We need a robot arm that carries a laser hardening head, so we can harden press dies where they stand instead of shipping them to a furnace. We'll run the machines ourselves in customers' press shops, about 300 new ones a year, and we pay for every repair. So motors, wearing parts and the head's protective glass have to come out with hand tools while the arm stays bolted down. Think mid-priced: solid, nothing fancy.

The flange must take 20 kg, laser head included, and follow ISO 9409-1-50-4-M6 so other tools fit. Dies stand on tables all around it, with top faces up to 1.1 m above the floor. With the light pointing straight down on such a face, I want the wrist centre to get at least 1.5 m from the waist axis. The waist should turn through at least 280°, and the three big axes should do 90°/s between jobs. One pass should harden a track at least 15 mm wide, with 200 mm of air between head and die, and the arm should come back to a track within 0.2 mm. It must not sag when the power drops.

The laser is already chosen: 3 kW at 1,080 nm, through a fibre with a QBH plug that mustn't be bent tighter than 200 mm radius. Cooling water and air come along with it. Our control cabinet feeds the motors with 220 V and 6.7 kW in all, through a cable along the floor. Floor space is tight, so keep the bolted-down part inside 420 mm square, and the whole thing under 320 kg for the shop cranes. Expect dust and oil mist: IP54, 5 to 40 °C.

# The design

## What a die top asks of the arm

The wrist must hold the head level above a face 1.1 m up. With a 400 mm focal length and the light axis 14 mm below the flange axis, the wrist centre sits at 1,100 + 414 = 1,514 mm. That height, not the flat reach, sizes the arm.

Weight decides the shoulder and elbow, swinging mass the waist, and the head's overhang the wrist. Every axis has a spring brake to hold it without power.

## Layout

I choose a 750 mm upper arm and an elbow-to-wrist distance of √(870² + 130²) = 880 mm, with the shoulder 170 mm ahead of the waist axis. On a 365 mm pedestal the shoulder is 835 mm up, so the wrist reaches 170 + √(1,630² − 679²) = 1,652 mm.

| Choice | Taken | Alternative, and why it loses |
|---|---|---|
| Height | 365 mm pedestal | Foot on the floor: 1,422 mm, too short. Equal reach needs 183 mm more arm, and 36 N m more at J2 from the payload alone |
| Elbow drive | Motor on the elbow axis | Motor at the shoulder with a parallel rod: saves 6.3 × 9.81 × 0.75 = 46 N m at J2, 4% of its rating, but adds a rod and its joints to maintain |
| Waist drive | Motor beside the axis, hollow reducer | Motor on the axis: blocks the cables' way, so they must loop outside through 320° |
| J5 and J6 motors | Across the root of the wrist fork, with belts | Motors at the elbow: their shafts and the tool's signal and air lines would share the J4 reducer's 37 mm bore |
| Head | Folded twice | Folded once: the fibre plug would lie level and stand out about 230 mm further |

## Torque, axis by axis

Ratings are no higher than the lesser of the reducer's and motor × ratio × 0.85. Link weights are estimates.

| Axis | Asked | Rated / peak, N m |
|---|---|---|
| J1 waist | Stretched inertia about 180 kg m²: rated torque gives 6 rad/s² | 1,080 / 1,960 |
| J2 shoulder | Payload, centred 0.42 m from J5, 20 × 9.81 × 2.05 = 402; with links about 1,110 | 1,225 / 3,060 |
| J3 elbow | Payload, centred likewise, 20 × 9.81 × 1.30 = 255; links add about 170 | 600 / 1,500 |
| J4 roll | 20 kg up to 86 / 196 = 0.44 m off axis | 86 / 255 |
| J5 bend | 20 kg up to 82 / 196 = 0.42 m from the axis, less the wrist's own weight | 82 / 178 |
| J6 twist | 20 kg up to 39 / 196 = 0.20 m off axis | 39 / 98 |

J1 to J4 use cycloidal reducers, J5 and J6 flat strain wave units. At J1, 40 and 94 teeth precede a 59:1 reducer, 139:1 in all. The pair's 0.16 mm play sits ahead of the reducer, so at the flange it shrinks to 0.16 / 70.5 / 59 × 1,940 = 0.07 mm.

The 2 kW motors give 9.5 N m continuously only up to 2,010 rpm, which is 79°/s at J2. Faster moves under full load must be short.

## Iron near the shoulder, aluminium beyond the elbow

Mass at the shoulder has a short lever, so base, turret and upper arm are ductile iron, for stiffness. From the elbow outward each kilogram costs J2 torque, so those links are A356-T6. The forearm is an 86 mm tube with a 70 mm bore. J3's whole peak would stress it to 1,500,000 / 35,000 = 43 MPa.

| Pieces | Material | Process at 300 a year, and what it asks |
|---|---|---|
| Base, turret, upper arm | Ductile iron | Sand cast, milled: 1.5° draft, cored rooms |
| Elbow housing, forearm, fork, wrist body, covers | A356 | Sand cast, machined: faces and seats within tool reach |
| Pedestal | S235 | Cut plate, sawn tube and bar, welded; top faced afterwards |
| Waist gears | 16MnCr5 | Turned, hobbed, case hardened, bores and pilots ground |
| Hubs, shafts, trunnion, tool flange | C45 | Turned; bearing seats ground |
| Head housings, beam, mast | 6061-T6 | Milled or sawn from bar and plate, anodised |
| Head's box section | 6063-T6 | Sawn from extruded tube |
| Pulleys | 6061-T6 | Turned, grooved, anodised |
| Small plates | S235 | Laser cut, coated |
| Gaskets, buffer pads | NBR | Laser cut from sheet |

Sand patterns suit this volume; permanent dies for so many large links would not pay back.

## Wrist without wires

J5 and J6 motors lie in the fork, each driving a 1:1 belt under its own cover. J5's belt drives its reducer directly. J6's belt turns a shaft on the J5 axis, then a pair of mitre gears and the J6 reducer. No electric cable crosses J5. Because J6's belt starts in the fork, the controller must correct J6 as J5 moves.

The wrist pulleys' short spigot is 21 mm across, which leaves 1.2 mm outside the keyway. At 19 mm, like the motor shoulder it meets, only 0.2 mm would be left, and the keyway would break out at the corners.

## Bringing the light down square

A 100 mm lens collimates the light. A flat copper mirror sends it along a level leg, and a shaping mirror turns it down into a 20 × 2 mm spot. The window holder ends 164 mm below that mirror's centre, leaving 400 − 164 = 236 mm to the die. Five air jets guard the window. Dowels locate the joints from flange to fibre block, so a rebuilt head returns to its place. Water cools the fibre plug, its socket block, the collimator and both mirrors.

## Cables that twist instead of rubbing

In the base, 760 mm of trunk makes one loose turn: 160° / 0.76 m = 210° a metre. The wrist harness has 550 mm free on the J4 axis: 327° a metre at ±180°. The screened cables bear 380.

Fibre, water and air run outside in their own conduit, clipped to the upper arm, sliding through an eye at the elbow, and held by a mast on the head. With the fibre fitted, J4 and J6 are limited to ±90°.

## Running into the stops

J1 to J3 have hard stops 3° past their working ranges. At J1 a steel block meets a soft 24 mm pin that is replaced after a crash; the drive's peak puts 1,960 / 0.137 = 14.3 kN on it. J2 and J3 meet 10 mm rubber pads on steel blocks, backed by the castings.

## Building and repairing it

The arm is built upward from the J1 reducer on an open stand. The wrist is assembled and wired on the bench, then bolted to the forearm and plugged in at the elbow. The arm is lifted onto the welded pedestal, and the cleanly assembled head goes on last.

- J1 and J2 motors unbolt from outside. J3's is under one hood, J5's and J6's under the fork covers.
- The J4 belt leaves through the elbow's rear opening, once the plug plate and motor are out and the harness is unplugged.
- Support whatever hangs beyond a joint before removing its motor or belt: the brake no longer holds it.
- Four screws release the window holder.

## Check against the brief

The model that follows doesn't yet contain two changes called for below: the fibre's new path, and J2 and J3 buffers that take a whole crash. Both hold up its release, as do two questions to the buyer. The controller's limits are set before the arm is first powered.

| Target | Verdict |
|---|---|
| 20 kg at an ISO flange | Flange pattern met: four M6 on a 50 mm circle, 31.5 mm bore, 6 mm dowel. Load not shown: J2 needs about 1,110 of 1,225 N m, only 9% to spare on estimated link weights. These must be worked out from the model, then the load tested. The load's centre must stay within the wrist limits above |
| 1.5 m over a 1.1 m die top | Met: 1,652 mm |
| Waist 280° | 320° for the bare arm; the outer conduit's slack at both ends is to be tested |
| 90°/s | Slowest axis 115°/s; motor heat in repeated loaded moves, and 90°/s on J1 to J3 together under the 6.7 kW cap, to be tested |
| 15 mm track | Spot 20 mm; hardened width to be tested |
| 200 mm of air | Met: 236 mm |
| Return within 0.2 mm | To be tested |
| No sag without power | Brake on every axis, but no brake's torque is given yet. J2's must hold 1,110 / 153 = 7.3 N m; all six have to be specified, then tested |
| 3 kW laser, QBH plug | Interface met: QBH receiver, 3 kW connector, lens coated for 1,080 nm; heat at full power to be tested |
| Fibre radius 200 mm | **Missed**: from mast clip to plug it turns from level to vertical within 112 mm of height, so the radius is at most 112 mm. The clip must move higher and further back, and the bight behind the elbow, also drawn tighter than 200 mm, must open. So must the loop behind the base, whose lowest three guide points lie on a 187 mm radius, and the bend just past the elbow's eye, whose guide points lie on one of about 160 mm. The mast's height and the slack have to be worked out over all poses |
| 220 V, 6.7 kW | 220 V met. 6.7 kW **missed** with all six motors at full rating: the ratings add up to 2 + 2 + 1.5 + 3 × 0.4 = 6.7 kW at the shafts; losses come on top. So the controller caps the motors' joint draw at 6.7 kW, which may slow moves that load several axes at once; the draw is to be measured |
| 420 mm square | Met on the floor: 370 mm. Higher up, the connector box and its socket overhang the plate by 80 mm, 450 mm in all: **missed** if the limit holds there too. The buyer has yet to say; if so, the box must become at least 30 mm shallower |
| 320 kg | About 265 kg estimated; to be weighed |
| IP54, 5 to 40 °C | To be tested |
| Hand-tool repairs in place | Access provided for motors, belts and window; to be tried. **Missed** for J1's reducer and stop pin: the reducer carries the turret, the turret's disc lies 4 mm above the pin and keeps it in its hole, and the reducer's output screws are driven from the base's foot, so for either part the arm must come off the pedestal. Unless the buyer allows that, this joint has to be redesigned |
| Middle price | Not costed |

Weak spots, all still open:

- At J3's peak in the worst pose, the J4 bearing sees an estimated 1,180 N m of tilt against 1,160 allowed. At J2's peak the J1 bearing sees an estimated 4,380 of 4,400. So the controller holds J2 and J3 to 90% of their peaks, which brings the J4 bearing to about 1,180 × 0.9 = 1,062 N m and the J1 bearing to about 4,380 − 306 = 4,074. Margins of 8% and 7% on estimates don't prove either bearing: both loads must be recalculated with the real link weights, and the peaks cut further if needed.
- A full-speed crash at J2 or J3 would burst the pads and overload the reducer. If the reducer breaks, the arm can fall on someone, so buffers that absorb the whole blow within the reducer's crash limit must replace the pads; their size has to be worked out, and may cost some travel.
- Reducer ratings are typical of their sizes and need suppliers' confirmation.
- The cast covers may hold small voids, which could let oil mist in. A limit has to be agreed with the foundry, and the covers leak-tested.

design.py (build123d, millimetres) builds the pieces and their assembly, and ends with product, the parts list, where each made piece names the folder of its shop programs. Part 1 of 5:

FILE: design.py
"""Six-axis, 20 kg arm on a pedestal, with a fibre-fed laser hardening head.

Each link has its own frame: origin on its joint, X forward, Y to the robot's left, Z up.
"""
import math
from dataclasses import dataclass, replace
from functools import cache

from build123d import *


# ---------------------------------------------------------------- standards
PITCH = {3: 0.5, 4: 0.7, 5: 0.8, 6: 1, 8: 1.25, 10: 1.5, 12: 1.75, 16: 2, 24: 1.5}
TAP_DRILL = {3: 2.5, 4: 3.3, 5: 4.2, 6: 5, 8: 6.8, 10: 8.5, 12: 10.2, 16: 14, 24: 22.5}
CLEARANCE = {3: 3.4, 4: 4.5, 5: 5.5, 6: 6.6, 8: 9, 10: 11, 12: 13.5, 16: 18}
COUNTERBORE = {3: 6.5, 4: 8, 5: 10, 6: 11, 8: 15, 10: 18, 12: 20, 16: 36}
# Cap screws are class 12.9, set with medium threadlocker, which also seals the holes that are tapped through a wall
# The foundry supplies the A356 links in T6; on them an M6 is drawn to 12 kN: 270 MPa under its head
CAP_HEAD = {3: (5.5, 2.5), 4: (7, 3), 5: (8.5, 4), 6: (10, 5), 8: (13, 6), 10: (16, 8), 12: (18, 10)}  # ISO 4762: head, key
KEY = {10: (3, 1.2), 14: (5, 2), 19: (6, 2.5), 22: (6, 2.5)}  # DIN 6885, by shaft: width, height above it
LEAD_IN = 0.5
RING_ROOM = 1.6  # a 2 mm O-ring is squeezed to this
GASKET, GASKET_ROOM = 1, 0.8  # rubber sheet under every cover, and what it is squeezed to
SLIP = 0.04  # comes off every pilot
BOND = 0.02  # outer rings slide into their seats, and retaining compound sets round them with no load on the balls
RING_GROOVE = 3
NOTCH = (4, 5, 6)  # zero notch: width, reach, depth; a gauge key enters both of a pair
DRAFT = 1.5
SLOPE = math.tan(math.radians(DRAFT))
WAYS = {"+X": (1, 0, 0), "-X": (-1, 0, 0), "+Y": (0, 1, 0), "-Y": (0, -1, 0), "+Z": (0, 0, 1), "-Z": (0, 0, -1)}


def facing(way, x=0, y=0, z=0):
    """The plane through a point that looks that way."""
    return Plane((x, y, z), x_dir=(0, 1, 0) if "X" in way else (1, 0, 0), z_dir=WAYS[way])


def mount(way, x=0, y=0, z=0, turn=0):
    """The place of a piece whose own Z looks that way."""
    return facing(way, x, y, z).location * Rot(0, 0, turn)


def polar(radius, angle):
    return radius * math.cos(math.radians(angle)), radius * math.sin(math.radians(angle))


def ring(circle, count, first=None):
    return tuple(polar(circle / 2, (180 / count if first is None else first) + k * 360 / count) for k in range(count))


def corners(width, height):
    return tuple((a * width / 2, b * height / 2) for a, b in ((1, 1), (-1, 1), (-1, -1), (1, -1)))


CENTRE = ((0, 0),)


@dataclass(frozen=True, eq=False)
class Holes:
    """Plain holes that go into a face."""
    face: Plane
    points: tuple
    d: float
    length: float

    def at(self, place):
        return replace(self, face=Plane(place * self.face.location))

    def places(self, height=0):
        return [self.face.location * Pos(x, y, height) for x, y in self.points]

    def opposite(self, gap=0):
        """The same holes in the piece that lies on the face."""
        return replace(self, face=Plane(self.face.offset(gap).location * Rot(180, 0, 0)), points=tuple((x, -y) for x, y in self.points))


@dataclass(frozen=True, eq=False)
class Bolts(Holes):
    """Screws across a joint. The face looks toward their heads, which bear grip above it; through is the wall, if it is tapped right through."""
    grip: float = 0
    through: float = 0

    @property
    def thread(self):
        return self.through or math.ceil(self.length - self.grip + 1.5 * PITCH[self.d])

    @property
    def drilled(self):
        return self.through or math.ceil(self.thread + 2 * PITCH[self.d])


@dataclass(frozen=True, eq=False)
class Seat:
    """A stepped bore in a face: (diameter, depth), widest first."""
    face: Plane
    steps: tuple


@dataclass(frozen=True, eq=False)
class Groove:
    """A groove in a face, for a 2 mm O-ring of that bore."""
    face: Plane
    ring: int

    @property
    def outside(self):
        return self.ring + 2 + RING_GROOVE


@dataclass(frozen=True)
class Round:
    """A turned piece from z = 0 up: (diameter, z where it ends), outside and inside."""
    outside: tuple
    inside: tuple = ()

    @property
    def length(self):
        return self.outside[-1][1]


@dataclass(frozen=True)
class Motor:
    """An AC servo with brake and encoder: flange on z = 0, shaft toward +Z, sockets toward +Y."""
    frame: int
    pilot: int
    circle: int
    screw: int
    flange: int
    body: int
    length: int
    cap: int
    shaft: int
    shoulder: int
    tip: int
    power: Location
    encoder: Location

    def bolts(self, length, through=0):
        return Bolts(facing("-Z"), ring(self.circle, 4), self.screw, length, self.flange, through)


@dataclass(frozen=True)
class Reducer:
    """A reducer with its own output bearing and seal: output face on z = 0, input toward +Z. The case starts at gap: (diameter, z where it ends)."""
    output: int
    bore: int
    gap: int
    case: tuple
    case_bolts: Bolts
    output_bolts: Bolts
    output_ring: int = 0  # the O-ring between its grease and the output screws


# ---------------------------------------------------------------- axes
PEDESTAL_HEIGHT = 365
SHOULDER_FORWARD, SHOULDER_HEIGHT = 170, 470
UPPER_ARM, ELBOW_OFFSET, FOREARM, WRIST = 750, 130, 870, 140
POSE = {"J1": 16, "J2": -15, "J3": 55, "J4": 23, "J5": -42, "J6": -18}
RANGE = {"J1": (-160, 160), "J2": (-65, 140), "J3": (-110, 75), "J4": (-180, 180), "J5": (-115, 115), "J6": (-360, 360)}
FIBRE_LIMITS = {"J4": (-90, 90), "J6": (-90, 90)}  # the controller's limits while the hardening head and its fibre are fitted
PINNED = {"J1": 0, "J2": -60, "J3": 0}  # where a gauge pin passes both zero holes of the joint; the notches of J4 to J6 line up at 0
ZERO_PIN = 6

BASE = Pos(0, 0, PEDESTAL_HEIGHT) * Rot(0, 0, -90)
TURRET = BASE * Rot(0, 0, POSE["J1"])
ARM = TURRET * Pos(SHOULDER_FORWARD, 0, SHOULDER_HEIGHT) * Rot(0, POSE["J2"], 0)
ELBOW = ARM * Pos(0, 0, UPPER_ARM) * Rot(0, POSE["J3"], 0)
FORK = ELBOW * Pos(0, 0, ELBOW_OFFSET) * Rot(POSE["J4"], 0, 0)
HAND = FORK * Pos(FOREARM, 0, 0) * Rot(0, POSE["J5"], 0)
HEAD = HAND * Rot(POSE["J6"], 0, 0)

# ---------------------------------------------------------------- bought drives
BIG_MOTOR = Motor(130, 110, 145, 8, 12, 138, 166, 84, 22, 8, 55, mount("+Y", 0, 79, -82), mount("+Y", 0, 60, -151))
ELBOW_MOTOR = Motor(100, 95, 115, 8, 10, 164, 192, 70, 19, 8, 55, mount("+Z", 12, 56, -132), mount("+Z", -12, 56, -132))
ELBOW_PILOT = 7
WRIST_MOTOR = Motor(60, 50, 70, 4, 8, 104, 118, 52, 14, 6, 30, mount("+X", 4, 35, -70, 90), mount("+X", 4, 35, -92, 90))
WAIST_UNIT = Reducer(150, 90, 8, ((186, 30), (222, 54), (186, 92)), Bolts(facing("-Z", z=54), ring(204, 14, 0), 10, 40, 24), Bolts(facing("-Z"), ring(122, 9, 10), 12, 40, 20), 95)
SHOULDER_UNIT = Reducer(160, 38, 6, ((186, 16), (190, 52), (224, 70), (182, 76)), Bolts(facing("-Z", z=70), ring(206, 16), 8, 30, 14), Bolts(facing("-Z"), ring(132, 12), 10, 40, 20), 110)
ELBOW_UNIT = Reducer(128, 32, 6, ((176, 32), (140, 62)), Bolts(facing("-Z", z=32), ring(158, 12), 8, 30, 15), Bolts(facing("-Z"), ring(104, 12), 8, 30, 18), 75)
ROLL_UNIT = Reducer(100, 45, 4, ((146, 26), (116, 70)), Bolts(facing("-Z", z=26), ring(132, 12), 6, 30, 15), Bolts(facing("-Z"), ring(78, 8), 8, 20, 6))
BEND_UNIT = Reducer(60, 19, 7, ((86, 23), (108, 31), (64, 36)), Bolts(facing("+Z", z=23), ring(97, 10), 4, 16, 8), Bolts(facing("-Z"), ring(42, 8), 6, 20, 10), 52)
TWIST_UNIT = Reducer(76, 19, 2, ((116, 14), (84, 42)), Bolts(facing("-Z", z=14), ring(104, 12, 0), 4, 20, 12), Bolts(facing("-Z"), ring(64, 8), 5, 12, 4))
POWER_TAIL, ENCODER_TAIL = mount("+X", 36, 0, 52), mount("+X", 24, 0, 30)  # where the cable leaves an angled plug
RATIO = {"J1": 59, "J2": 153, "J3": 121, "J4": 81, "J5": 80, "J6": 50}

# ---------------------------------------------------------------- small fittings
OVERRUN = 3  # the hard stops lie this far past both ends of J1, J2 and J3; on J2 and J3, rubber of 90 Shore A meets a cast lug flat on
STOP_ANGLES = {j: (RANGE[j][1] + OVERRUN, RANGE[j][0] - OVERRUN) for j in ("J1", "J2", "J3")}
STOP, STOP_TENON = (56, 32, 24), (50, 24, 6, 4)  # J1: struck sideways, so a tenon takes the shear off its screws
STOP_BOLTS = Bolts(facing("+Z", z=-STOP_TENON[3]), ring(30, 2, 0), 8, 25, 14)
STOP_MORTISE, MORTISE_DEPTH = (STOP_TENON[0] + 0.1, STOP_TENON[1] + 0.1, STOP_TENON[2]), STOP_TENON[3] + 0.2
BUFFER, BUFFER_BLOCK, BUFFER_PAD = (38, 32, 2), 10, 10  # J2 and J3: struck on the face, so that the casting behind takes the blow
BUFFER_HEIGHT = BUFFER_BLOCK + BUFFER_PAD
BUFFER_BOLTS = Bolts(facing("+Z"), ((9, 0), (-9, 0)), 6, 12, 4)
GREASE_PORT = Bolts(facing("+Z"), CENTRE, 10, 8)
BELT_PORT = Bolts(facing("+Z"), CENTRE, 16, 10)
CLIP_BOLT = Bolts(facing("+Z"), CENTRE, 6, 12, 2.5)
CLIP_WALL, CLIP_WIDTH, CLIP_TAB = 2.5, 18, 12
TRUNK, SHEATH, MOTOR_BRANCH, ARM_BRANCH, ARM_CONDUIT, WRIST_BRANCH, DRESS_CONDUIT = 22, 29, 23, 19, 36, 14, 28  # bundles, across
CONDUIT_SEAL = Round(((32, 16), (44, 46)), ((ARM_BRANCH, 20), (ARM_CONDUIT, 46)))  # shuts the conduit's lower end on the branch's sheath
GUIDE, GUIDE_WALL, GUIDE_WIDTH, GUIDE_FOOT = 40, 8, 36, (21.5, 14, 3)  # the dress conduit slides through an eye of this bore
GUIDE_EYE = mount("+X", z=46)
GUIDE_BOLTS = Bolts(facing("-Z"), ring(12, 2, 0), 5, 12, 3)
TIE_MOUNT, TIE_TUNNEL = (22, 12, 10), (5, 1.5, 7.5)  # a saddle behind the hoses, which their strap passes through
TIE_BOLT = Bolts(facing("+Z"), CENTRE, 4, 8, 2.5)


def clip_under(ring_place, bore):
    """Where the screw of a P-clip stands, whose ring lies round the Y axis of ring_place."""
    return ring_place * Pos(-bore / 2 - CLIP_TAB, 0, -bore / 2 - CLIP_WALL)


# ---------------------------------------------------------------- pedestal
FLOOR_PLATE, FLOOR_THICK, ANCHOR_SQUARE = 370, 20, 320
COLUMN, COLUMN_WALL, COLUMN_CORNER = 200, 10, 20
RIB = (40, 12)
TOP_THICK = 16
COLUMN_LENGTH = PEDESTAL_HEIGHT - FLOOR_THICK - TOP_THICK
ANCHOR_HOLES = Holes(facing("+Z", z=FLOOR_THICK), corners(ANCHOR_SQUARE, ANCHOR_SQUARE) + ring(ANCHOR_SQUARE, 4, 0), 18, FLOOR_THICK)
VENT = 40

# ---------------------------------------------------------------- base
FOOT, FOOT_THICK, FOOT_CORNER = 330, 22, 20
DRUM_BOTTOM, DRUM_TOP, DRUM_HEIGHT, DRUM_WALL = 292, 252, 190, 12
BASE_DECK = (136, 162)
BOX_BACK, BOX_WIDTH, BOX_HEIGHT, BOX_ROOF = -232, 208, 160, 13  # connector box
BOX_WINDOW = (164, 112, 10)
WAIST_PLACE = Pos(0, 0, BASE_DECK[1] - 4)
FOOT_BOLTS = Bolts(facing("+Z"), corners(270, 270), 16, 60, FOOT_THICK - 1, TOP_THICK)
FOOT_DOWELS = Holes(facing("-Z"), ((150, 104), (-150, -110)), 10, 12)
FOOT_RELIEF, RELIEF_DEPTH, RELIEF_PLANE = (24, 184, 9), 5, facing("-Z", FOOT / 2)
FOOT_GROOVE = Groove(facing("-Z"), 290)  # an O-ring shuts the open foot on the pedestal
PLATE_DOWELS = Holes(facing("+Z"), tuple((x, -y) for x, y in FOOT_DOWELS.points), FOOT_DOWELS.d, TOP_THICK)
BASE_SEAT = Seat(facing("+Z", z=BASE_DECK[1]), ((WAIST_UNIT.output, 4), (60, 24)))
SLEEVE_SEAT = Seat(facing("-Z", z=BASE_DECK[0]), ((90, 2), (65.6, 2 + RING_ROOM)))
SLEEVE = Round(((86, 5), (60 - SLIP, 174)), ((50, 174),))
SLEEVE_BUSH = Round(((58, 3), (SLEEVE.inside[0][0] + 0.4, 12)), ((44, 12),))  # keeps the trunk off the sleeve's edge
SLEEVE_PLACE = Pos(0, 0, BASE_DECK[0] - 3)
SLEEVE_BOLTS = Bolts(facing("-Z", z=5), ring(76, 4), 4, 12, 5)
# The J1 stop meets a pin that holds the drive's peak of 15 kN; in a crash it bends at 34 kN, takes the 410 J of full speed, and is renewed
STOP_PIN, PIN_RADIUS, PIN_BOSS = Round(((24 - SLIP, 94),)), 137, (56, 44)
PIN_SEAT = Seat(facing("+Z", -PIN_RADIUS, 0, 182), ((STOP_PIN.outside[0][0] + SLIP, 36),))
PIN_RELIEF = Holes(PIN_SEAT.face, CENTRE, 30, DRUM_HEIGHT - PIN_SEAT.face.origin.Z)
PIN_SET_SCREW = Bolts(facing("-X", -PIN_RADIUS - PIN_BOSS[0] / 2 - 1, 0, 171), CENTRE, 5, 8, 0, 18)
ZERO_POST = (162, 205)  # radius, angle
BASE_ZERO = Holes(facing("+Z", *polar(*ZERO_POST), 240), CENTRE, ZERO_PIN, 14)
# J1's grease goes in at the turret's deck, down through the reducer, and out by this gallery
DRAIN_RADIUS = 41
DRAIN_WELL = Holes(Plane(WAIST_PLACE), ((0, DRAIN_RADIUS),), 10, 15)
DRAIN_PORT = replace(GREASE_PORT, face=facing("+Y", 0, DRUM_TOP / 2 - 2, 148))
DRAIN_GALLERY = Holes(DRAIN_PORT.face, CENTRE, TAP_DRILL[DRAIN_PORT.d], DRAIN_PORT.face.origin.Y - DRAIN_RADIUS - 2)
TRUNK_RING = Rot(0, 0, -45) * mount("-Z", -76, 0, 66)
TRUNK_CLIP = clip_under(TRUNK_RING, TRUNK)
EARTH_WASHER, EARTH_LUG = (10, 0.6, 5.3), 1  # the toothed washer bites into a bare seat under the lug
EARTH_BOLT = Bolts(facing("-Z", *polar(92, 205), 90), CENTRE, 5, 12, EARTH_WASHER[1] + EARTH_LUG)
PANEL = (196, 140, 4)
PANEL_PLACE = mount("-X", BOX_BACK, 0, 80, 180)
PANEL_BOLTS = Bolts(facing("+Z"), corners(180, 126), 5, 12, PANEL[2])
POWER_INLET, POWER_CUTOUT, POWER_FLANGE = Pos(0, -33, PANEL[2]), (112, 35, 3), (140, 43, 4)  # size 24B bulkhead housing
POWER_BOLTS = Bolts(facing("+Z"), corners(130, 32), 4, 8, 4, PANEL[2])
ENCODER_INLET, SIGNAL_INLET = Pos(66, 8, PANEL[2]), Pos(-70, 42, PANEL[2])
ENCODER_THREAD, SERVICE_THREAD, SOCKET_DEPTH, SOCKET_HEIGHT = 20, 12, 10, 13
AIR_INLETS = [SIGNAL_INLET * Pos(0, y, 0) for y in (-20, -40)]
BOARD, SPACER = (104, 62, 1.6), 10
SPACER_STUDS = Bolts(facing("-Z", -4, 23), corners(BOARD[0] - 10, BOARD[1] - 10), 3, 4, 0, PANEL[2])
BOARD_PLACE = SPACER_STUDS.face.location * Pos(0, 0, SPACER)
CELL_HOLDERS = ((0, 21), (0, 2))
HOLDER_HOLES = Holes(facing("+Z", z=BOARD[2]), tuple((x - side * 23.25, y + side * 6) for x, y in CELL_HOLDERS for side in (1, -1)), 2.6, BOARD[2])
BOARD_BOLTS = Bolts(facing("+Z"), SPACER_STUDS.points, 3, 6, BOARD[2])

# ---------------------------------------------------------------- turret
SKIRT, SKIRT_BOTTOM = 238, DRUM_HEIGHT + 4
DISC, DISC_BOTTOM, DISC_TOP = 284, 244, 256
CHAMBER, TURRET_DECK, MOTOR_PAD = 244, 310, 320
TURRET_LUG, TURRET_LUG_ANGLE = 172, 65
SHOULDER_RING, SHOULDER_SIDES, BUTTRESS = 256, (-52, 2), 34
ARM_FACE = -98  # both reducers' output faces
MODULE, GEAR_TEETH, PINION_TEETH, BACKLASH = 1.5, 94, 40, 0.08
WAIST_MOTOR_ANGLE = 150
WAIST_MOTOR = Rot(0, 0, WAIST_MOTOR_ANGLE) * mount("-Z", MODULE * (GEAR_TEETH + PINION_TEETH) / 2, 0, MOTOR_PAD)
SHOULDER_MOTOR = mount("-Y", SHOULDER_FORWARD, 0, SHOULDER_HEIGHT, 180)
SHOULDER_PLACE = mount("+Y", SHOULDER_FORWARD, ARM_FACE, SHOULDER_HEIGHT)
BIG_MOTOR_BOLTS = BIG_MOTOR.bolts(25)
GEAR = Round(((MODULE * (GEAR_TEETH + 2), 18),), ((WAIST_UNIT.bore, 4), (63, 18)))
GEAR_HEIGHT = 267
GEAR_PLACE = Rot(0, 0, WAIST_MOTOR_ANGLE + 180 / GEAR_TEETH) * Pos(0, 0, GEAR_HEIGHT)
GEAR_BOLTS = Bolts(facing("+Z", z=4), ring(77, 6), 5, 16, 8)
WAIST_INPUT_BOLTS = GEAR_BOLTS.at(Pos(0, 0, GEAR_HEIGHT - WAIST_PLACE.position.Z))
PINION = Round(((34, 26), (MODULE * (PINION_TEETH + 2), 48)), ((BIG_MOTOR.shaft, 48),))
SKIRT_SEAT = Seat(facing("-Z", z=SKIRT_BOTTOM), ((226, 18), (WAIST_UNIT.case[-1][0], 58)))
SEAL = (60, 72, 8)
SEAL_SEAT = Seat(facing("+Z", z=TURRET_DECK), ((SEAL[1], SEAL[2] + 5), (64, 18)))
GROMMET = Round(((SEAL[1] + 0.6, 8), (SHEATH + 8, 14)), ((63, 4), (SHEATH, 14)))  # caps the sleeve; its collar grips the trunk's sealed sheath
WAIST_MOTOR_SEAT = Seat(Plane(WAIST_MOTOR * Rot(180, 0, 0)), ((BIG_MOTOR.pilot, 8),))
SHOULDER_SEAT = Seat(facing("-Y", SHOULDER_FORWARD, SHOULDER_SIDES[0], SHOULDER_HEIGHT), ((228, 24), (SHOULDER_UNIT.case[-1][0], 31), (BIG_MOTOR.pilot, 52)))
SHOULDER_MOTOR_SEAT = Seat(facing("+Y", SHOULDER_FORWARD, SHOULDER_SIDES[1], SHOULDER_HEIGHT), ((172, 2),))
MOTOR_GROOVES = [Groove(Plane(motor * Rot(180, 0, 0)), 115) for motor in (WAIST_MOTOR, SHOULDER_MOTOR)]  # the motors' plain flanges shut on these
DECK_BOSS = (Pos(-30, -60, TURRET_DECK + 8), 48, 10)
WAIST_STOP = mount("+X", 116, 0, 227)
TURRET_ZERO = Holes(facing("-Z", *polar(*ZERO_POST), DISC_BOTTOM), CENTRE, ZERO_PIN, 9)
SHOULDER_AXIS = Pos(SHOULDER_FORWARD, 0, SHOULDER_HEIGHT)
ARM_LUG, ARM_LUG_SIZE = facing("+Y", -27, -60, 146), (33, 44, 8)  # on the upper arm: meets the J2 buffers
LUG_MIDDLE, LUG_LENGTH = ARM_LUG.offset(-BUFFER[1] / 2).origin, 64
LUG_FLANK = ARM_LUG_SIZE[0] / 2 - SLOPE * (LUG_LENGTH - BUFFER[1])
LUG_KNEE, LUG_ROOT = 35, (60, 52, 12)  # past the buffers it flares into the arm, so that it outlasts them in a crash
LUG_BACKING = (64, 10)  # a band across the wall behind it
SHOULDER_BUFFERS = [SHOULDER_AXIS * Rot(0, angle, 0) * Pos(LUG_MIDDLE) * mount(way, side * (LUG_FLANK + BUFFER_HEIGHT), turn=-side * 90)
                    for angle, way, side in zip(STOP_ANGLES["J2"], ("-X", "+X"), (1, -1))]  # the second lies behind the shoulder
BRACKET_ROOTS = (((-28, -84), (-52, -68)), ((-59, -64), (-82, -55), (-44, -4)))  # where their brackets run into the upright
BORING_ROOM = SHOULDER_FORWARD - SHOULDER_RING / 2  # stays free round the J1 axis, for the tools that cut the seal's seat
LUG_ZERO = Holes(ARM_LUG, CENTRE, ZERO_PIN, 14)
SHOULDER_ZERO = LUG_ZERO.opposite(SHOULDER_SIDES[0] + 4 - ARM_LUG.origin.Y).at(SHOULDER_AXIS * Rot(0, PINNED["J2"], 0))
NECK_PAD = (facing("+X", 248, -38, 358), 14, 12)
TURRET_PORTS = replace(GREASE_PORT, face=facing("+Z", z=TURRET_DECK - 1), points=((-68, -58), (20, 92)), through=17)
SHOULDER_VENT = replace(GREASE_PORT, face=facing("+Y", SHOULDER_FORWARD, 0, SHOULDER_HEIGHT + 77), through=21)
TURRET_RING, MOTOR_RING = mount("+Z", -12, -88, 372), mount("+Z", 48, 66, 372, 144)
TURRET_CLIP, MOTOR_CLIP = clip_under(TURRET_RING, CONDUIT_SEAL.outside[-1][0]), clip_under(MOTOR_RING, MOTOR_BRANCH)
CONDUIT_SEAL_PLACE = TURRET_RING * mount("-Y", 0, (CONDUIT_SEAL.outside[0][1] + CONDUIT_SEAL.length) / 2)
EYE_BOLT, EYE_COLLAR, EYE = Bolts(facing("+Z", SHOULDER_FORWARD, -20, SHOULDER_HEIGHT + SHOULDER_RING / 2 - 3), CENTRE, 12, 20.5), 30, (54, 30)

# ---------------------------------------------------------------- upper arm
ARM_INNER, ARM_CREASE, ARM_OUTER, ARM_WALL = -122, -196, -230, 10
ARM_ROWS = ((0, 90), (150, 75), (300, 67), (450, 63), (600, 64), (UPPER_ARM, 70))  # height, half depth at the crease
HUB_FACE, HUB_BLEND = ARM_FACE + 3, 10
ARM_HUBS = ((0, 97, -120), (UPPER_ARM, 88, -118))  # height, radius, floor
LOWER_MOUTH = ((-138, -110), (-138, -2, 60), (-240, 124), (-260, 124), (-260, -110))  # y, z
UPPER_MOUTH = ((-132, 850), (-132, 772, 60), (-240, 544), (-260, 544), (-260, 850))
MOUTH_LIPS = ((80, 116), (599, 88))  # height and width of the cuts that blunt them
LOWER_HUB, UPPER_HUB = mount("+Y", 0, ARM_FACE), mount("+Y", 0, ARM_FACE, UPPER_ARM)
ARM_SEATS = [Seat(facing("+Y", 0, HUB_FACE, z), ((unit.output, 3),)) for z, unit in ((0, SHOULDER_UNIT), (UPPER_ARM, ELBOW_UNIT))]
ARM_PORTS = [replace(GREASE_PORT, face=facing("-Y", 0, floor + 2, z), points=(point,), through=ARM_FACE - floor - 2) for (z, _, floor), point in zip(ARM_HUBS, ((26, -30), (0, 0)))]
ELBOW_STOP, ELBOW_STOP_RADIUS, ELBOW_STOP_END = (24, 40), 112, -70  # a cast lug with a J3 buffer on either side
ELBOW_BUFFERS = [mount(way, side * ELBOW_STOP[0] / 2, ELBOW_STOP_END - BUFFER[1] / 2, UPPER_ARM - ELBOW_STOP_RADIUS, 90) for way, side in (("+X", 1), ("-X", -1))]
ELBOW_BUFFER_BOLTS = replace(BUFFER_BOLTS, through=ELBOW_STOP[0]).at(ELBOW_BUFFERS[0])
EAR, EAR_WIDTH = (98, 26), 18  # carries the zero hole of J3
EAR_ZERO = Holes(facing("+Y", EAR[0], HUB_FACE, UPPER_ARM + EAR[1]), CENTRE, ZERO_PIN, 40)
ARM_CLAMPS, CLAMP_STEM = [mount("-Y", 0, ARM_INNER - ARM_WALL, z) for z in (190, 490)], 34
CLAMP_BOLT = Bolts(facing("-Z"), CENTRE, 6, 16, ARM_WALL - 2)
ARM_BOSS_HEIGHT, ARM_BOSS_FACE = 474, 65
ARM_BOSSES = [mount(way, side * ARM_BOSS_FACE, ARM_CREASE + 1, ARM_BOSS_HEIGHT) for way, side in (("+X", 1), ("-X", -1))]
BOSS_HOLES = replace(CLIP_BOLT, points=((0, 0), (-26, 0)))

# ---------------------------------------------------------------- elbow
ELBOW_BARREL, ELBOW_FACE, ELBOW_WALL = 176, ARM_FACE + 32, 8
HOUSE_MIDDLE, HOUSE_HALF, HOUSE_TOP, HOUSE_BEVEL = 10, 70, 254, 22
HOUSE_BACK, HOUSE_FRONT, HOUSE_SILL = -20, 155, 116
ROLL_FACE, ROLL_SHROUD, ROLL_BARREL = 264, 160, 168
HOOD_FACE, HOOD_END, HOOD_WALL, COVER_FLANGE = 86, 234, 4, 6
HOOD_MIDDLE, HOOD, HOOD_BEVEL = (-4, 19), (136, 162, 34), 23
HOOD_FLANGE, HOOD_MOUTH = (HOOD[0] + 23, HOOD[1] + 19, HOOD[2] + 8), (HOOD[0] - 2 * HOOD_WALL, HOOD[1] - 2 * HOOD_WALL, HOOD[2] - HOOD_WALL)
REAR_COVER_DEPTH = 84
ELBOW_PLACE, ELBOW_MOTOR_PLACE = mount("+Y", 0, ARM_FACE), mount("-Y", 0, 5)
ELBOW_MOTOR_BOLTS = ELBOW_MOTOR.bolts(25, through=25)  # set with thread sealant
ELBOW_SEAT = Seat(facing("-Y", 0, ELBOW_FACE), ((ELBOW_UNIT.case[-1][0], 32),))
ELBOW_VENT = replace(GREASE_PORT, face=facing("-X", -ELBOW_BARREL / 2, -28), through=24)
ELBOW_LUG_END = -92
ELBOW_LUG = ((0, 60), (0, 126, 4), (46, 108, 8), (46, 50))  # from the buffer's face, and from the J3 axis
ELBOW_ZERO = Holes(facing("-Y", EAR[0], ELBOW_LUG_END, EAR[1]), CENTRE, ZERO_PIN, 14)
ELBOW_PIP = mount("-Y", 64, -78, 78)
ELBOW_MOTOR_SEAT = Seat(Plane(ELBOW_MOTOR_PLACE * Rot(180, 0, 0)), ((ELBOW_MOTOR.pilot + 2 * RING_ROOM, 2.6), (ELBOW_MOTOR.pilot, ELBOW_MOTOR_BOLTS.through)))  # an O-ring lies round the pilot
ELBOW_MOTOR_PAD = (108, 108, 18)
SIDE_HOLES = Bolts(facing("-Y", 138, -ROLL_BARREL / 2 - 4, 140), ring(28, 2), 5, 4)  # in two bosses, for accessories
# The J4 reducer is screwed in by its own flange; this hub then covers those screws, and carries the forearm
ROLL_HUB, HUB_PLAY = Round(((146, 21),), ((ROLL_UNIT.output, 3), (56, 17.5), (116, 21))), 0.12
ROLL_HUB_PLACE = mount("+X", ROLL_FACE - ROLL_HUB.length)
ROLL_OUTPUT = mount("-X", ROLL_FACE - ROLL_HUB.length + ROLL_HUB.inside[0][1])
HUB_BOLTS = ROLL_UNIT.output_bolts.at(ROLL_HUB_PLACE.inverse() * ROLL_OUTPUT)
ROLL_PLACE = Pos(0, 0, ELBOW_OFFSET) * ROLL_OUTPUT
ROLL_SEAT = Seat(facing("+X", ROLL_FACE - 3, 0, ELBOW_OFFSET), ((149, 41), (ROLL_UNIT.case[-1][0], 65)))
ROLL_NOTCHES = [mount("+X", ROLL_FACE - 3, 0, ELBOW_OFFSET - ROLL_SHROUD / 2 + 3, -90), mount("-X", ROLL_FACE, 0, -ROLL_SHROUD / 2 + 2, 90)]  # elbow, forearm
HOOD_PLANE = facing("+Y", HOOD_MIDDLE[0], HOOD_FACE, HOOD_MIDDLE[1])
HOOD_BOLTS = Bolts(HOOD_PLANE, corners(HOOD[0] + 12, 84), 4, 16, COVER_FLANGE)
REAR_BOLTS = Bolts(facing("-X", HOUSE_BACK, HOUSE_MIDDLE, 178), corners(2 * HOUSE_HALF, 88), 4, 16, COVER_FLANGE)
RAIL_HOLES = Bolts(facing("+Z", 64, HOUSE_MIDDLE, HOUSE_TOP + 9), tuple((x, y) for x in (-33, 33) for y in (-50, 0, 50)), 6, 7)
RAIL = (16, 118)
RAILS = [Plane(place) for place in RAIL_HOLES.places()[1::3]]
NOSE_FACE = 180
GLAND_PLACE = mount("-Y", 27, ELBOW_FACE, 183)
GLAND_PLATE, GLAND_THREAD, GLAND_LENGTH = (86, 3), 48, 44
GLAND_NOSE = 54
GUIDE_ANGLE, GUIDE_REACH, GUIDE_EAR = 70, 60, 24  # the ear that carries the conduit guide
GUIDE_PLACE = Rot(0, 0, GUIDE_ANGLE) * Pos(0, GUIDE_REACH, GLAND_PLATE[1]) * Rot(0, 0, -20)
GLAND_SEAT = Seat(Plane(GLAND_PLACE), ((64, 16),))
GLAND_BOLTS = Bolts(facing("+Z"), ring(76, 4), 4, 10, GLAND_PLATE[1])
# The wrist's harness parts from the arm's on a plate under the rear cover
PLUG_PLACE = mount("-X", HOUSE_BACK, HOUSE_MIDDLE, 153, 180)
PLUG_PLATE, PLUG_CORNERS, PLUG_LUG = (118, 48, 2), (27, 4), (26, 12)
PLUG_BOLTS = Bolts(facing("+Z"), ((54, 9), (-54, 9)), 4, 12, PLUG_PLATE[2], 12)
REAR_GLAND = Pos(27, -3, PLUG_PLATE[2])
AIR_LINKS = [Pos(-5, y, PLUG_PLATE[2]) for y in (12, -12)]
WRIST_PLUGS = {name: (Pos(-32, y, PLUG_PLATE[2]), ways) for name, y, ways in (("power", 14, 6), ("encoders", 0, 7), ("signal", -14, 3))}  # place, contacts in a row
PLUG_PITCH, PLUG_CUTOUT = 3, (8, 7.2)  # Micro-Fit 3.0 panel plugs: the cut-out's length beyond the contacts, and its width

# ---------------------------------------------------------------- belt stages, HTD 5M, 1:1
BELT_PITCH, BELT_WIDTH, BELT_BACK, PITCH_LINE = 5, 9, 1.7, 0.57
GROOVE_DEPTH, GROOVE_ROOT, GROOVE_FLANK, GROOVE_TIP = 2.16, 1.56, 7, 0.48  # HTD 5M groove: depth, root radius, flank angle, tip radius
PULLEY_FACE = 11
WRIST_TEETH, ROLL_TEETH = 24, 36
BELT_LENGTH = {"J4": 340, "J5": 525, "J6": 400}
BELT_SPAN = {axis: (length - BELT_PITCH * (ROLL_TEETH if axis == "J4" else WRIST_TEETH)) / 2 for axis, length in BELT_LENGTH.items()}


def pulley_diameter(teeth):
    return teeth * BELT_PITCH / math.pi - 2 * PITCH_LINE


def groove_side(teeth):
    """One side of the groove on +X: the root's centre, both ends of the flank, the tip's centre, and where the tip runs into the rim."""
    rim = pulley_diameter(teeth) / 2
    along, across = Vector(polar(1, GROOVE_FLANK)), Vector(polar(1, GROOVE_FLANK + 90))
    root = Vector(rim - GROOVE_DEPTH + GROOVE_ROOT, 0)
    aside = root.dot(across) + GROOVE_ROOT + GROOVE_TIP
    tip = across * aside + along * math.sqrt((rim - GROOVE_TIP) ** 2 - aside ** 2)
    return [(p.X, p.Y) for p in (root, root + across * GROOVE_ROOT, tip - across * GROOVE_TIP, tip, tip * rim / tip.length)]


PULLEY_LENGTH = 25
WRIST_PULLEY = Round(((21, 2), (42, PULLEY_LENGTH - PULLEY_FACE), (pulley_diameter(WRIST_TEETH), PULLEY_LENGTH)), ((WRIST_MOTOR.shaft, PULLEY_LENGTH),))
ROLL_PULLEY = Round(((30, 10), (60, PULLEY_LENGTH - PULLEY_FACE), (pulley_diameter(ROLL_TEETH), PULLEY_LENGTH)), ((WRIST_MOTOR.shaft, PULLEY_LENGTH),))
HOLLOW_HUB = 35
HOLLOW_PULLEY = Round(((60, HOLLOW_HUB), (pulley_diameter(ROLL_TEETH), HOLLOW_HUB + PULLEY_FACE)), ((ROLL_UNIT.bore - 0.06, 22), (38, HOLLOW_HUB + PULLEY_FACE)))  # shrunk on at 120 C
HOLLOW_SEAT = ROLL_UNIT.case[-1][1] + 2
HOLLOW_PULLEY_PLACE = ROLL_PLACE * Pos(0, 0, HOLLOW_SEAT)
HOLLOW_SET_SCREWS = [Bolts(facing(way, *polar(30, angle), 11), CENTRE, 5, 8, 0, 8) for way, angle in (("+X", 0), ("+Y", 90))]  # each on a flat of the shaft
END_WASHER, PINION_WASHER = (42, 2), (32, 2)
END_BOLT = Bolts(facing("+Z"), CENTRE, 5, 12, 3)
MOTOR_PLATE, PLATE_TRAVEL = (60, 110, 4), 3
PLATE_BOLTS = Bolts(facing("+Z"), corners(26, 96), 4, 12, MOTOR_PLATE[2])
WRIST_MOTOR_BOLTS = WRIST_MOTOR.bolts(12, MOTOR_PLATE[2])
ROLL_MOTOR_HEIGHT = ELBOW_OFFSET + math.sqrt(BELT_SPAN["J4"] ** 2 - HOUSE_MIDDLE ** 2)
ROLL_MOTOR = mount("+X", 108, HOUSE_MIDDLE, ROLL_MOTOR_HEIGHT, -90)
ROLL_PLATE_BOLTS = PLATE_BOLTS.at(ROLL_MOTOR * Pos(0, 0, MOTOR_PLATE[2]) * Rot(180, 0, 0))
NOSE_PORT = replace(BELT_PORT, face=facing("+X", NOSE_FACE + 1, HOUSE_MIDDLE, ROLL_MOTOR_HEIGHT + 16), through=13)  # sight hole for the dry J4 belt
GAUGE_PORT = replace(BELT_PORT, face=facing("+Y", 133, HOOD_FACE - 3, 170), through=14)  # the belt's tension is gauged through it

# ---------------------------------------------------------------- forearm and fork
TUBE, TUBE_BORE, FORK_FACE = 86, 70, 552
ROLL_FLANGE, FORK_FLANGE, FORK_PILOT, FORK_CIRCLE = (154, 16), (118, 13), 84, 104
TUBE_ENDS, TUBE_COLLARS = (ROLL_FACE + ROLL_FLANGE[1], FORK_FACE - FORK_FLANGE[1]), (96, 90)
FOREARM_BOLTS = Bolts(facing("+X", ROLL_FACE), ring(134, 8), 6, 25, ROLL_FLANGE[1])
FORK_BOLTS = Bolts(facing("-X", FORK_FACE), ring(FORK_CIRCLE, 8), 6, 25, FORK_FLANGE[1])
FORK_DOWEL = Holes(FORK_BOLTS.face, ring(FORK_CIRCLE, 1, 90), 6, FORK_FLANGE[1])  # clocks the fork to the J4 notch
GUARD = (32, 2, 160)  # keeps the cables off the hollow input shaft
GUARD_BUSH = Round(((36, 8),), ((GUARD[0] - 0.8, 5), (26, 8)))
GUARD_SEAT = Seat(facing("-X", ROLL_FACE - 3), ((GUARD[0] + 0.1, 16), (28, 22)))
NECK_SEAT = Seat(facing("-X", FORK_FACE), ((FORK_PILOT, 7 + RING_ROOM),))
BULKHEAD, BULKHEAD_THREAD = (FORK_PILOT - 1, 3), 32  # an O-ring presses it into the fork; its gland faces the open neck, where a spanner reaches it
BULKHEAD_PLACE = mount("+X", FORK_FACE + NECK_SEAT.steps[0][1] - BULKHEAD[1])
FORK_BACK, FORK_HALF, FORK_SIDE, FORK_GAP, FORK_RIM = 616, 68, 96, 50, 11
FORK_FLOOR, FORK_WALL = 76, 7
SCOOP = ((0, 792), (32, 790), (FORK_HALF + 2, 718))  # height, how far back it is cut
FORK_COVER, FORK_COVER_WALL = 25, 4
COVER_BOLTS = Bolts(facing("+Y", 0, FORK_SIDE), tuple((x, side * z) for x, z in ((FORK_BACK + 7, 24), (772, 62), (FOREARM + 54, 31)) for side in (1, -1)), 4, 14, 5)
COVER_NOTCH = 13
BEND_MOTOR = mount("+Y", FOREARM - BELT_SPAN["J5"], FORK_FLOOR)
TWIST_MOTOR = mount("-Y", FOREARM - BELT_SPAN["J6"], -FORK_FLOOR)
BEND_FACE = 45
BEND_SHOULDER, BEND_TIP = (FORK_FLOOR - BEND_FACE + z for z in (WRIST_MOTOR.shoulder, WRIST_MOTOR.tip))
BEND_PLACE, CAP_PLACE = mount("+Y", FOREARM, BEND_FACE), mount("-Y", FOREARM, -BEND_FACE)
CHEEK_SEATS = [Seat(facing(way, FOREARM, side * (FORK_FLOOR - 2)), ((110, 6), (86, FORK_FLOOR - 2 - FORK_GAP))) for way, side in (("+Y", 1), ("-Y", -1))]
SERVICE_PLATE, SERVICE_WINDOW = (42, 94, 3), (28, 74, 6)
SERVICE_PLACE = Pos(682, 0, FORK_HALF + 6)
SERVICE_BOLTS = Bolts(facing("+Z"), corners(30, 84), 3, 10, SERVICE_PLATE[2])
SIGNAL_OUTLET = Pos(0, -26, SERVICE_PLATE[2])
AIR_OUTLETS = [Pos(0, y, SERVICE_PLATE[2]) for y in (0, 26)]

# ---------------------------------------------------------------- wrist
WRIST_BARREL, WRIST_HALF, WRIST_NOSE, NOSE_END = 132, 48, 126, 116
TWIST_PLACE = mount("-X", WRIST - 10)
WRIST_OUTPUT = mount("+Y", 0, BEND_FACE)
WRIST_SEATS = [
    Seat(facing("+Y", 0, WRIST_HALF), ((BEND_UNIT.output, 3),)), Seat(facing("-Y", 0, -WRIST_HALF), ((67.6, RING_ROOM), (62, 15))),
    Seat(facing("+X", NOSE_END), ((84, 29), (68, 38), (44, 54)))]
GAUGE_BORE = Holes(facing("-Y", 0, 34), CENTRE, 24, BEND_FACE - 34)  # bored with the trunnion's seat; the J5 pilot is clocked from it
WRIST_PORTS = replace(GREASE_PORT, face=facing("-Z", z=2 - WRIST_BARREL / 2), points=((0, 18), (0, -18)), through=7)  # fill and vent: the mitres dip in fluid grease
WRIST_NOTCHES = [mount("+Y", 0, WRIST_HALF, -WRIST_BARREL / 2, 90), Rot(15, 0, 0) * mount("+X", NOSE_END, 0, -WRIST_NOSE / 2, -90)]  # J5, J6
FORK_NOTCH = mount("-Z", FOREARM, FORK_GAP + 2, -FORK_HALF, 90)
SHAFT_BEARING, CHEEK_BEARING, PINION_BEARING = (15, 32, 9), (45, 68, 12), (10, 26, 8)  # 6002, 6909 and 6000
SHAFT_SEAL = (20, 28, 6)
TRUNNION_PLACE = mount("-Y", 0, -32)
TRUNNION = Round(((62 - SLIP, 16), (83, 23), (50, 30), (45.01, 50)), ((SHAFT_BEARING[1] + BOND, 9), (SHAFT_SEAL[1], 41), (SHAFT_BEARING[1] + BOND, 50)))
TRUNNION_BOLTS = Bolts(facing("+Z", z=16), ring(75, 6), 4, 16, 7)
BEARING_CAP = Round(((86 - SLIP, 7), (108, 16)), ((CHEEK_BEARING[1] + BOND, 13.5), (62, 16)))  # slides over its bearing, and stays 0.5 clear of its side
BEARING_CAP_PLACE = CAP_PLACE * Pos(0, 0, 16)
CAP_BOLTS = Bolts(facing("+Z", z=7), ring(97, 6), 4, 16, 9)
CAP_JACKS = Bolts(facing("-Z", z=7), ring(97, 2, 0), 4, 0, 0, 9)  # two of its screws push it off
MITRE_MODULE, MITRE_TEETH, MITRE_BACK, MITRE_BORE = 1.5, 24, 30, 10
SHIM = (14, 0.5, MITRE_BORE + 0.1)  # behind each mitre, picked to set the mesh
MITRE_SET_SCREW = Bolts(facing("+Y", 0, 12, 4), CENTRE, 4, 6, 0, 8)
MITRE_PLACES = [mount("+Y", 0, -MITRE_BACK), mount("-X", MITRE_BACK, turn=180 / MITRE_TEETH)]
PINION_HOUSING = Round(((66, 4), (44 - SLIP, 20), (34, 51)), ((PINION_BEARING[1] + BOND, 10), (22, 43.5), (PINION_BEARING[1] + BOND, 51)))
PINION_HOUSING_PLACE = mount("-X", 82)
PINION_BOLTS = Bolts(facing("-Z", z=4), ring(56, 4), 4, 12, 4)
PINION_SHAFT = Round(((MITRE_BORE - 0.02, 17), (10.01, 25.5), (14, 59.1), (10.01, 70), (MITRE_BORE - 0.02, 95)))
PINION_SHAFT_PLACE = mount("+X", 13, turn=-180 / MITRE_TEETH)
PINION_SEATS = (PINION_SHAFT.outside[1][1] - PINION_BEARING[2], PINION_SHAFT.outside[2][1])
PINION_KEYS = ((MITRE_BORE, 8.5, 12), (MITRE_BORE, 86, 12))
CIRCLIP, CIRCLIP_GROOVE = (14, 1, 9.6), (PINION_SEATS[1] + PINION_BEARING[2], 1.1)  # DIN 471 10x1
BEVEL_SHAFT = Round(((MITRE_BORE - 0.02, 17 + SHIM[1]), (19, 19), (15.01, 68), (WRIST_MOTOR.shaft - 0.02, 93.1)))
BEARING_SPAN = TRUNNION.length - 2 * SHAFT_BEARING[2] + 0.1  # longer than the land between the outer rings
BEARING_SPACER = Round(((SHAFT_SEAL[0], BEARING_SPAN),), ((15.2, BEARING_SPAN),))  # leads the end screw's pull past the balls
BEVEL_SHAFT_PLACE = mount("-Y", 0, -13)
SHAFT_KEYS = ((MITRE_BORE, 8.5, 12), (WRIST_MOTOR.shaft, 80, 16))  # shaft, middle, length
BEVEL_END_BOLT = END_BOLT.at(Pos(0, 0, BEVEL_SHAFT.length))
TOOL_FLANGE = Round(((40 - SLIP, 3), (94, 13)), ((20, 7), (31.5, 13)))  # ISO 9409-1-50-4-M6
FLANGE_PLACE = mount("+X", WRIST - TOOL_FLANGE.length)
ISO_HOLES = Bolts(facing("+Z", z=TOOL_FLANGE.length), ring(50, 4), 6, 8, 0, 10)
FLANGE_BOLTS = TWIST_UNIT.output_bolts.at(FLANGE_PLACE.inverse() * TWIST_PLACE)
FLANGE_DOWEL = Holes(ISO_HOLES.face, ((0, 25),), 6, 10)
FLANGE_NOTCH = FLANGE_PLACE.inverse() * Rot(15, 0, 0) * mount("+X", WRIST, 0, -TOOL_FLANGE.outside[1][0] / 2, -90)

# ---------------------------------------------------------------- hardening head
ADAPTER = Round(((31.5 - SLIP, 4), (102, 16)))
ADAPTER_PLACE = mount("+X", WRIST - 4)
ADAPTER_BOLTS = Bolts(facing("+Z", z=4), ring(80, 8, 0), 6, 12, 5, 10)
ADAPTER_DOWEL = Holes(facing("+Z", z=ADAPTER.length), FLANGE_DOWEL.points, 6, 12)
HEAD_BACK, BRACKET_THICK = WRIST + 12, 12
BEAM_BACK, BEAM_FRONT = HEAD_BACK + BRACKET_THICK, 475
BEAM_SIDES, BEAM_HEIGHTS, BEAM_FLOOR, BEAM_RIM, LID_THICK = (-26, 7), (-88, 26), 8, 9, 2
SECTION, SECTION_WALL = 80, 4
LIGHT_Y, LIGHT_Z = BEAM_SIDES[1] + SECTION / 2, BEAM_HEIGHTS[1] - SECTION / 2  # the light's level leg between the mirrors
STACK, APERTURE, OPTIC = 90, 44, 50
INLET_X, OUTLET_X = BEAM_FRONT + STACK / 2, BEAM_FRONT - SECTION / 2
SECTION_FRONT = BEAM_FRONT - SECTION - 1
STACK_LEVELS = (LIGHT_Z - SECTION / 2, 36, 95, 151, 179)  # fold housing, collimator, spacer, socket block
OUTLET_LEVELS = (-110, -140, -178)  # under the mirror housing, the snout, the window holder
SNOUT, SOCKET_BLOCK, EDGE_BEVEL = 65, (65, 50), 3
FOCAL_LENGTH = 400
BRACKET_BOLTS = Bolts(facing("+X", HEAD_BACK), ((-18, 15), (-18, -15), (27, 8), (27, -8)), 6, 16, 5, 12)
TONGUE = (36, 10, 60)

TONGUE_PLANE = facing("+X", BEAM_BACK, BEAM_SIDES[1] + SECTION_WALL + TONGUE[1] / 2, LIGHT_Z)
BRACKET = (BEAM_SIDES[1] + SECTION - BEAM_SIDES[0] + LID_THICK, BEAM_HEIGHTS[1] - BEAM_HEIGHTS[0])
BRACKET_PLANE = facing("+X", HEAD_BACK, BEAM_SIDES[1] + SECTION - BRACKET[0] / 2, sum(BEAM_HEIGHTS) / 2)
BEAM_NOTCH, NOTCH_DEPTH, NOTCH_PLANE = (20, 72, 6), 18, facing("+Y", BEAM_FRONT + 6, BEAM_SIDES[1], -24)
NUT_STRIP = (40, 14, 5)  # lies inside the box section
STRIP_BOLTS = Bolts(facing("+Z"), ((11, 0), (-11, 0)), 5, 20, SECTION_WALL, NUT_STRIP[2])
SECTION_BOLTS = replace(STRIP_BOLTS, grip=BEAM_FLOOR).at(mount("-Y", SECTION_FRONT - 20, BEAM_SIDES[1], LIGHT_Z, 90))
TONGUE_BOLTS = Bolts(facing("-Y", BEAM_BACK + 23, BEAM_SIDES[1] + SECTION_WALL, LIGHT_Z), corners(14, 40), 6, 20, BEAM_FLOOR + SECTION_WALL, TONGUE[1])
HOUSING_BOLTS = Bolts(facing("-Y", OUTLET_X - 2, BEAM_SIDES[1], -32), corners(50, 76), 6, 20, BEAM_FLOOR)
LID_PLACE = mount("-Y", (BEAM_BACK + BEAM_FRONT) / 2, BEAM_SIDES[0], sum(BEAM_HEIGHTS) / 2)
LID = (BEAM_FRONT - BEAM_BACK, BEAM_HEIGHTS[1] - BEAM_HEIGHTS[0])
BEAM_POCKET = (LID[0] - 2 * BEAM_RIM, LID[1] - 2 * BEAM_RIM, 10)
LID_BOLTS = Bolts(facing("+Z"), corners(LID[0] - 10, LID[1] - 10) + ((5 - LID[0] / 2, 0), (LID[0] / 2 - 5, 0)), 3, 8, LID_THICK)
LID_SLOTS = tuple((x, y) for x in (64, 118) for y in (-37, 37))
FOLD_BOLTS = Bolts(facing("+X", BEAM_FRONT, LIGHT_Y, LIGHT_Z + 3), corners(64, 60), 5, 50, 41)
COLLIMATOR_BOLTS = Bolts(facing("+Z", INLET_X, LIGHT_Y, STACK_LEVELS[1]), corners(72, 32), 5, 50, 41)
SPACER_BOLTS = Bolts(facing("+Z", INLET_X, LIGHT_Y, STACK_LEVELS[2]), corners(50, 50), 4, 25, 17)
SOCKET_BOLTS = Bolts(facing("+Z", INLET_X, LIGHT_Y, STACK_LEVELS[3]), corners(22, 38), 4, 25, 17)
SNOUT_BOLTS = Bolts(facing("-Z", OUTLET_X, LIGHT_Y, OUTLET_LEVELS[0]), corners(52, 52), 4, 25, 17)
WINDOW_BOLTS = Bolts(facing("-Z", OUTLET_X, LIGHT_Y, OUTLET_LEVELS[1]), corners(28, 54), 4, 25, 17)  # the holder comes off alone
RECEIVER_THREAD = Bolts(facing("+Z", INLET_X, LIGHT_Y, STACK_LEVELS[4]), CENTRE, 24, 12, 0, STACK_LEVELS[4] - STACK_LEVELS[3])
FOLD_MIRROR, SHAPING_MIRROR = mount("-Z", INLET_X, LIGHT_Y, STACK_LEVELS[0], 180), mount("+Z", OUTLET_X, LIGHT_Y, BEAM_HEIGHTS[1])
MIRROR_FLANGE = (72, 62, 10)
MIRROR_BOLTS = Bolts(facing("+Z"), corners(60, 32), 4, 16, MIRROR_FLANGE[2])
LENS_EDGE, WINDOW_THICK, OPTIC_RING = 4, 2, 45
INLET_BORES = [
    Seat(facing("-Z", INLET_X, LIGHT_Y, STACK_LEVELS[0]), ((OPTIC, 68),)),
    Seat(facing("+Z", INLET_X, LIGHT_Y, STACK_LEVELS[1]), ((APERTURE, 22),)),
    Seat(facing("-X", BEAM_FRONT, LIGHT_Y, LIGHT_Z), ((APERTURE, 36),))]
OUTLET_BORES = [
    Seat(facing("+Z", OUTLET_X, LIGHT_Y, BEAM_HEIGHTS[1]), ((OPTIC, 68),)),
    Seat(facing("-Z", OUTLET_X, LIGHT_Y, OUTLET_LEVELS[0]), ((APERTURE, 68),)),
    Seat(facing("+X", BEAM_FRONT, LIGHT_Y, LIGHT_Z), ((APERTURE, 36),))]
LENS_SEAT = Seat(SPACER_BOLTS.face, ((OPTIC + 0.1, LENS_EDGE + RING_ROOM), (APERTURE, STACK_LEVELS[2] - STACK_LEVELS[1])))
SPACER_BORE = Seat(facing("-Z", INLET_X, LIGHT_Y, STACK_LEVELS[2]), ((APERTURE - 8, 44), (RECEIVER_THREAD.d, STACK_LEVELS[3] - STACK_LEVELS[2])))
SNOUT_BORE = Seat(facing("+Z", OUTLET_X, LIGHT_Y, OUTLET_LEVELS[0]), ((APERTURE, OUTLET_LEVELS[0] - OUTLET_LEVELS[1]),))
WINDOW_SEAT = Seat(facing("+Z", OUTLET_X, LIGHT_Y, OUTLET_LEVELS[1]), ((OPTIC + 0.1, WINDOW_THICK + RING_ROOM), (APERTURE, OUTLET_LEVELS[1] - OUTLET_LEVELS[2])))
# Every joint from the tool flange to the fibre is pinned: each dowel is pressed into the first piece, and the second slides on
HEAD_DOWEL, OPTIC_DOWEL = (6, 20), (4, 12)
BRACKET_DOWELS = Holes(BRACKET_BOLTS.face, ((0, 10), (0, -28)), HEAD_DOWEL[0], BRACKET_THICK)
DISC_DOWELS = replace(BRACKET_DOWELS, length=ADAPTER.length).at(ADAPTER_PLACE.inverse())
TONGUE_DOWELS = Holes(TONGUE_BOLTS.face, ((-10, 10), (7, -10)), HEAD_DOWEL[0], TONGUE[1])
HOUSING_DOWELS = Holes(HOUSING_BOLTS.face, ((-25, 24), (25, -24)), HEAD_DOWEL[0], 12)
BEAM_DOWELS = [replace(holes, length=BEAM_FLOOR) for holes in (TONGUE_DOWELS.opposite(SECTION_WALL), HOUSING_DOWELS.opposite())]
FOLD_DOWELS, COLLIMATOR_DOWELS, SPACER_DOWELS, SOCKET_DOWELS, SNOUT_DOWELS, MIRROR_DOWEL = (Holes(bolts.face, points, OPTIC_DOWEL[0], 8) for bolts, points in (
    (FOLD_BOLTS, ((32, 12), (-32, -18))), (COLLIMATOR_BOLTS, ring(72, 2)), (SPACER_BOLTS, corners(56, 36)[::2]), (SOCKET_BOLTS, ring(50, 2, 0)), (SNOUT_BOLTS, corners(56, 36)[::2]),
    (MIRROR_BOLTS, ((-22, 25),))))  # a mirror goes in one way only
# O-rings keep dust out of the light's way
FOLD_GROOVES = [Groove(face, 54) for face in (Plane(FOLD_MIRROR), COLLIMATOR_BOLTS.face)]
OUTLET_GROOVES = [Groove(seat.face, 54) for seat in OUTLET_BORES]
SPACER_GROOVE = Groove(SOCKET_BOLTS.face, 28)
# Tapped holes in the front faces, for accessories
FOLD_FRONT = Bolts(facing("+X", INLET_X + STACK / 2, LIGHT_Y), ((-24, 29), (-33, 30), (33, 30)), 6, 5)
COLLIMATOR_FRONT = replace(FOLD_FRONT, points=((-33, 54),))
OUTLET_FRONT = Bolts(facing("+X", BEAM_FRONT, LIGHT_Y), ((-30, -82), (-30, -91)), 5, 5)
WINDOW_FRONT = Bolts(facing("+X", OUTLET_X + SNOUT / 2, LIGHT_Y), ((-26.5, -156),), 3, 4)
KNIFE_PLACE = mount("+X", OUTLET_X + SNOUT / 2, LIGHT_Y, -162)
KNIFE_OUTLINE, KNIFE_LENGTH = ((24, -8), (24, 7), (14, 16)), 26
JET_SLOT, JET_LINE = (32, 12), -2.5
KNIFE_BOLTS = Bolts(facing("+Z"), ((18.5, 3.5), (-18.5, 3.5)), 3, 25, 20)
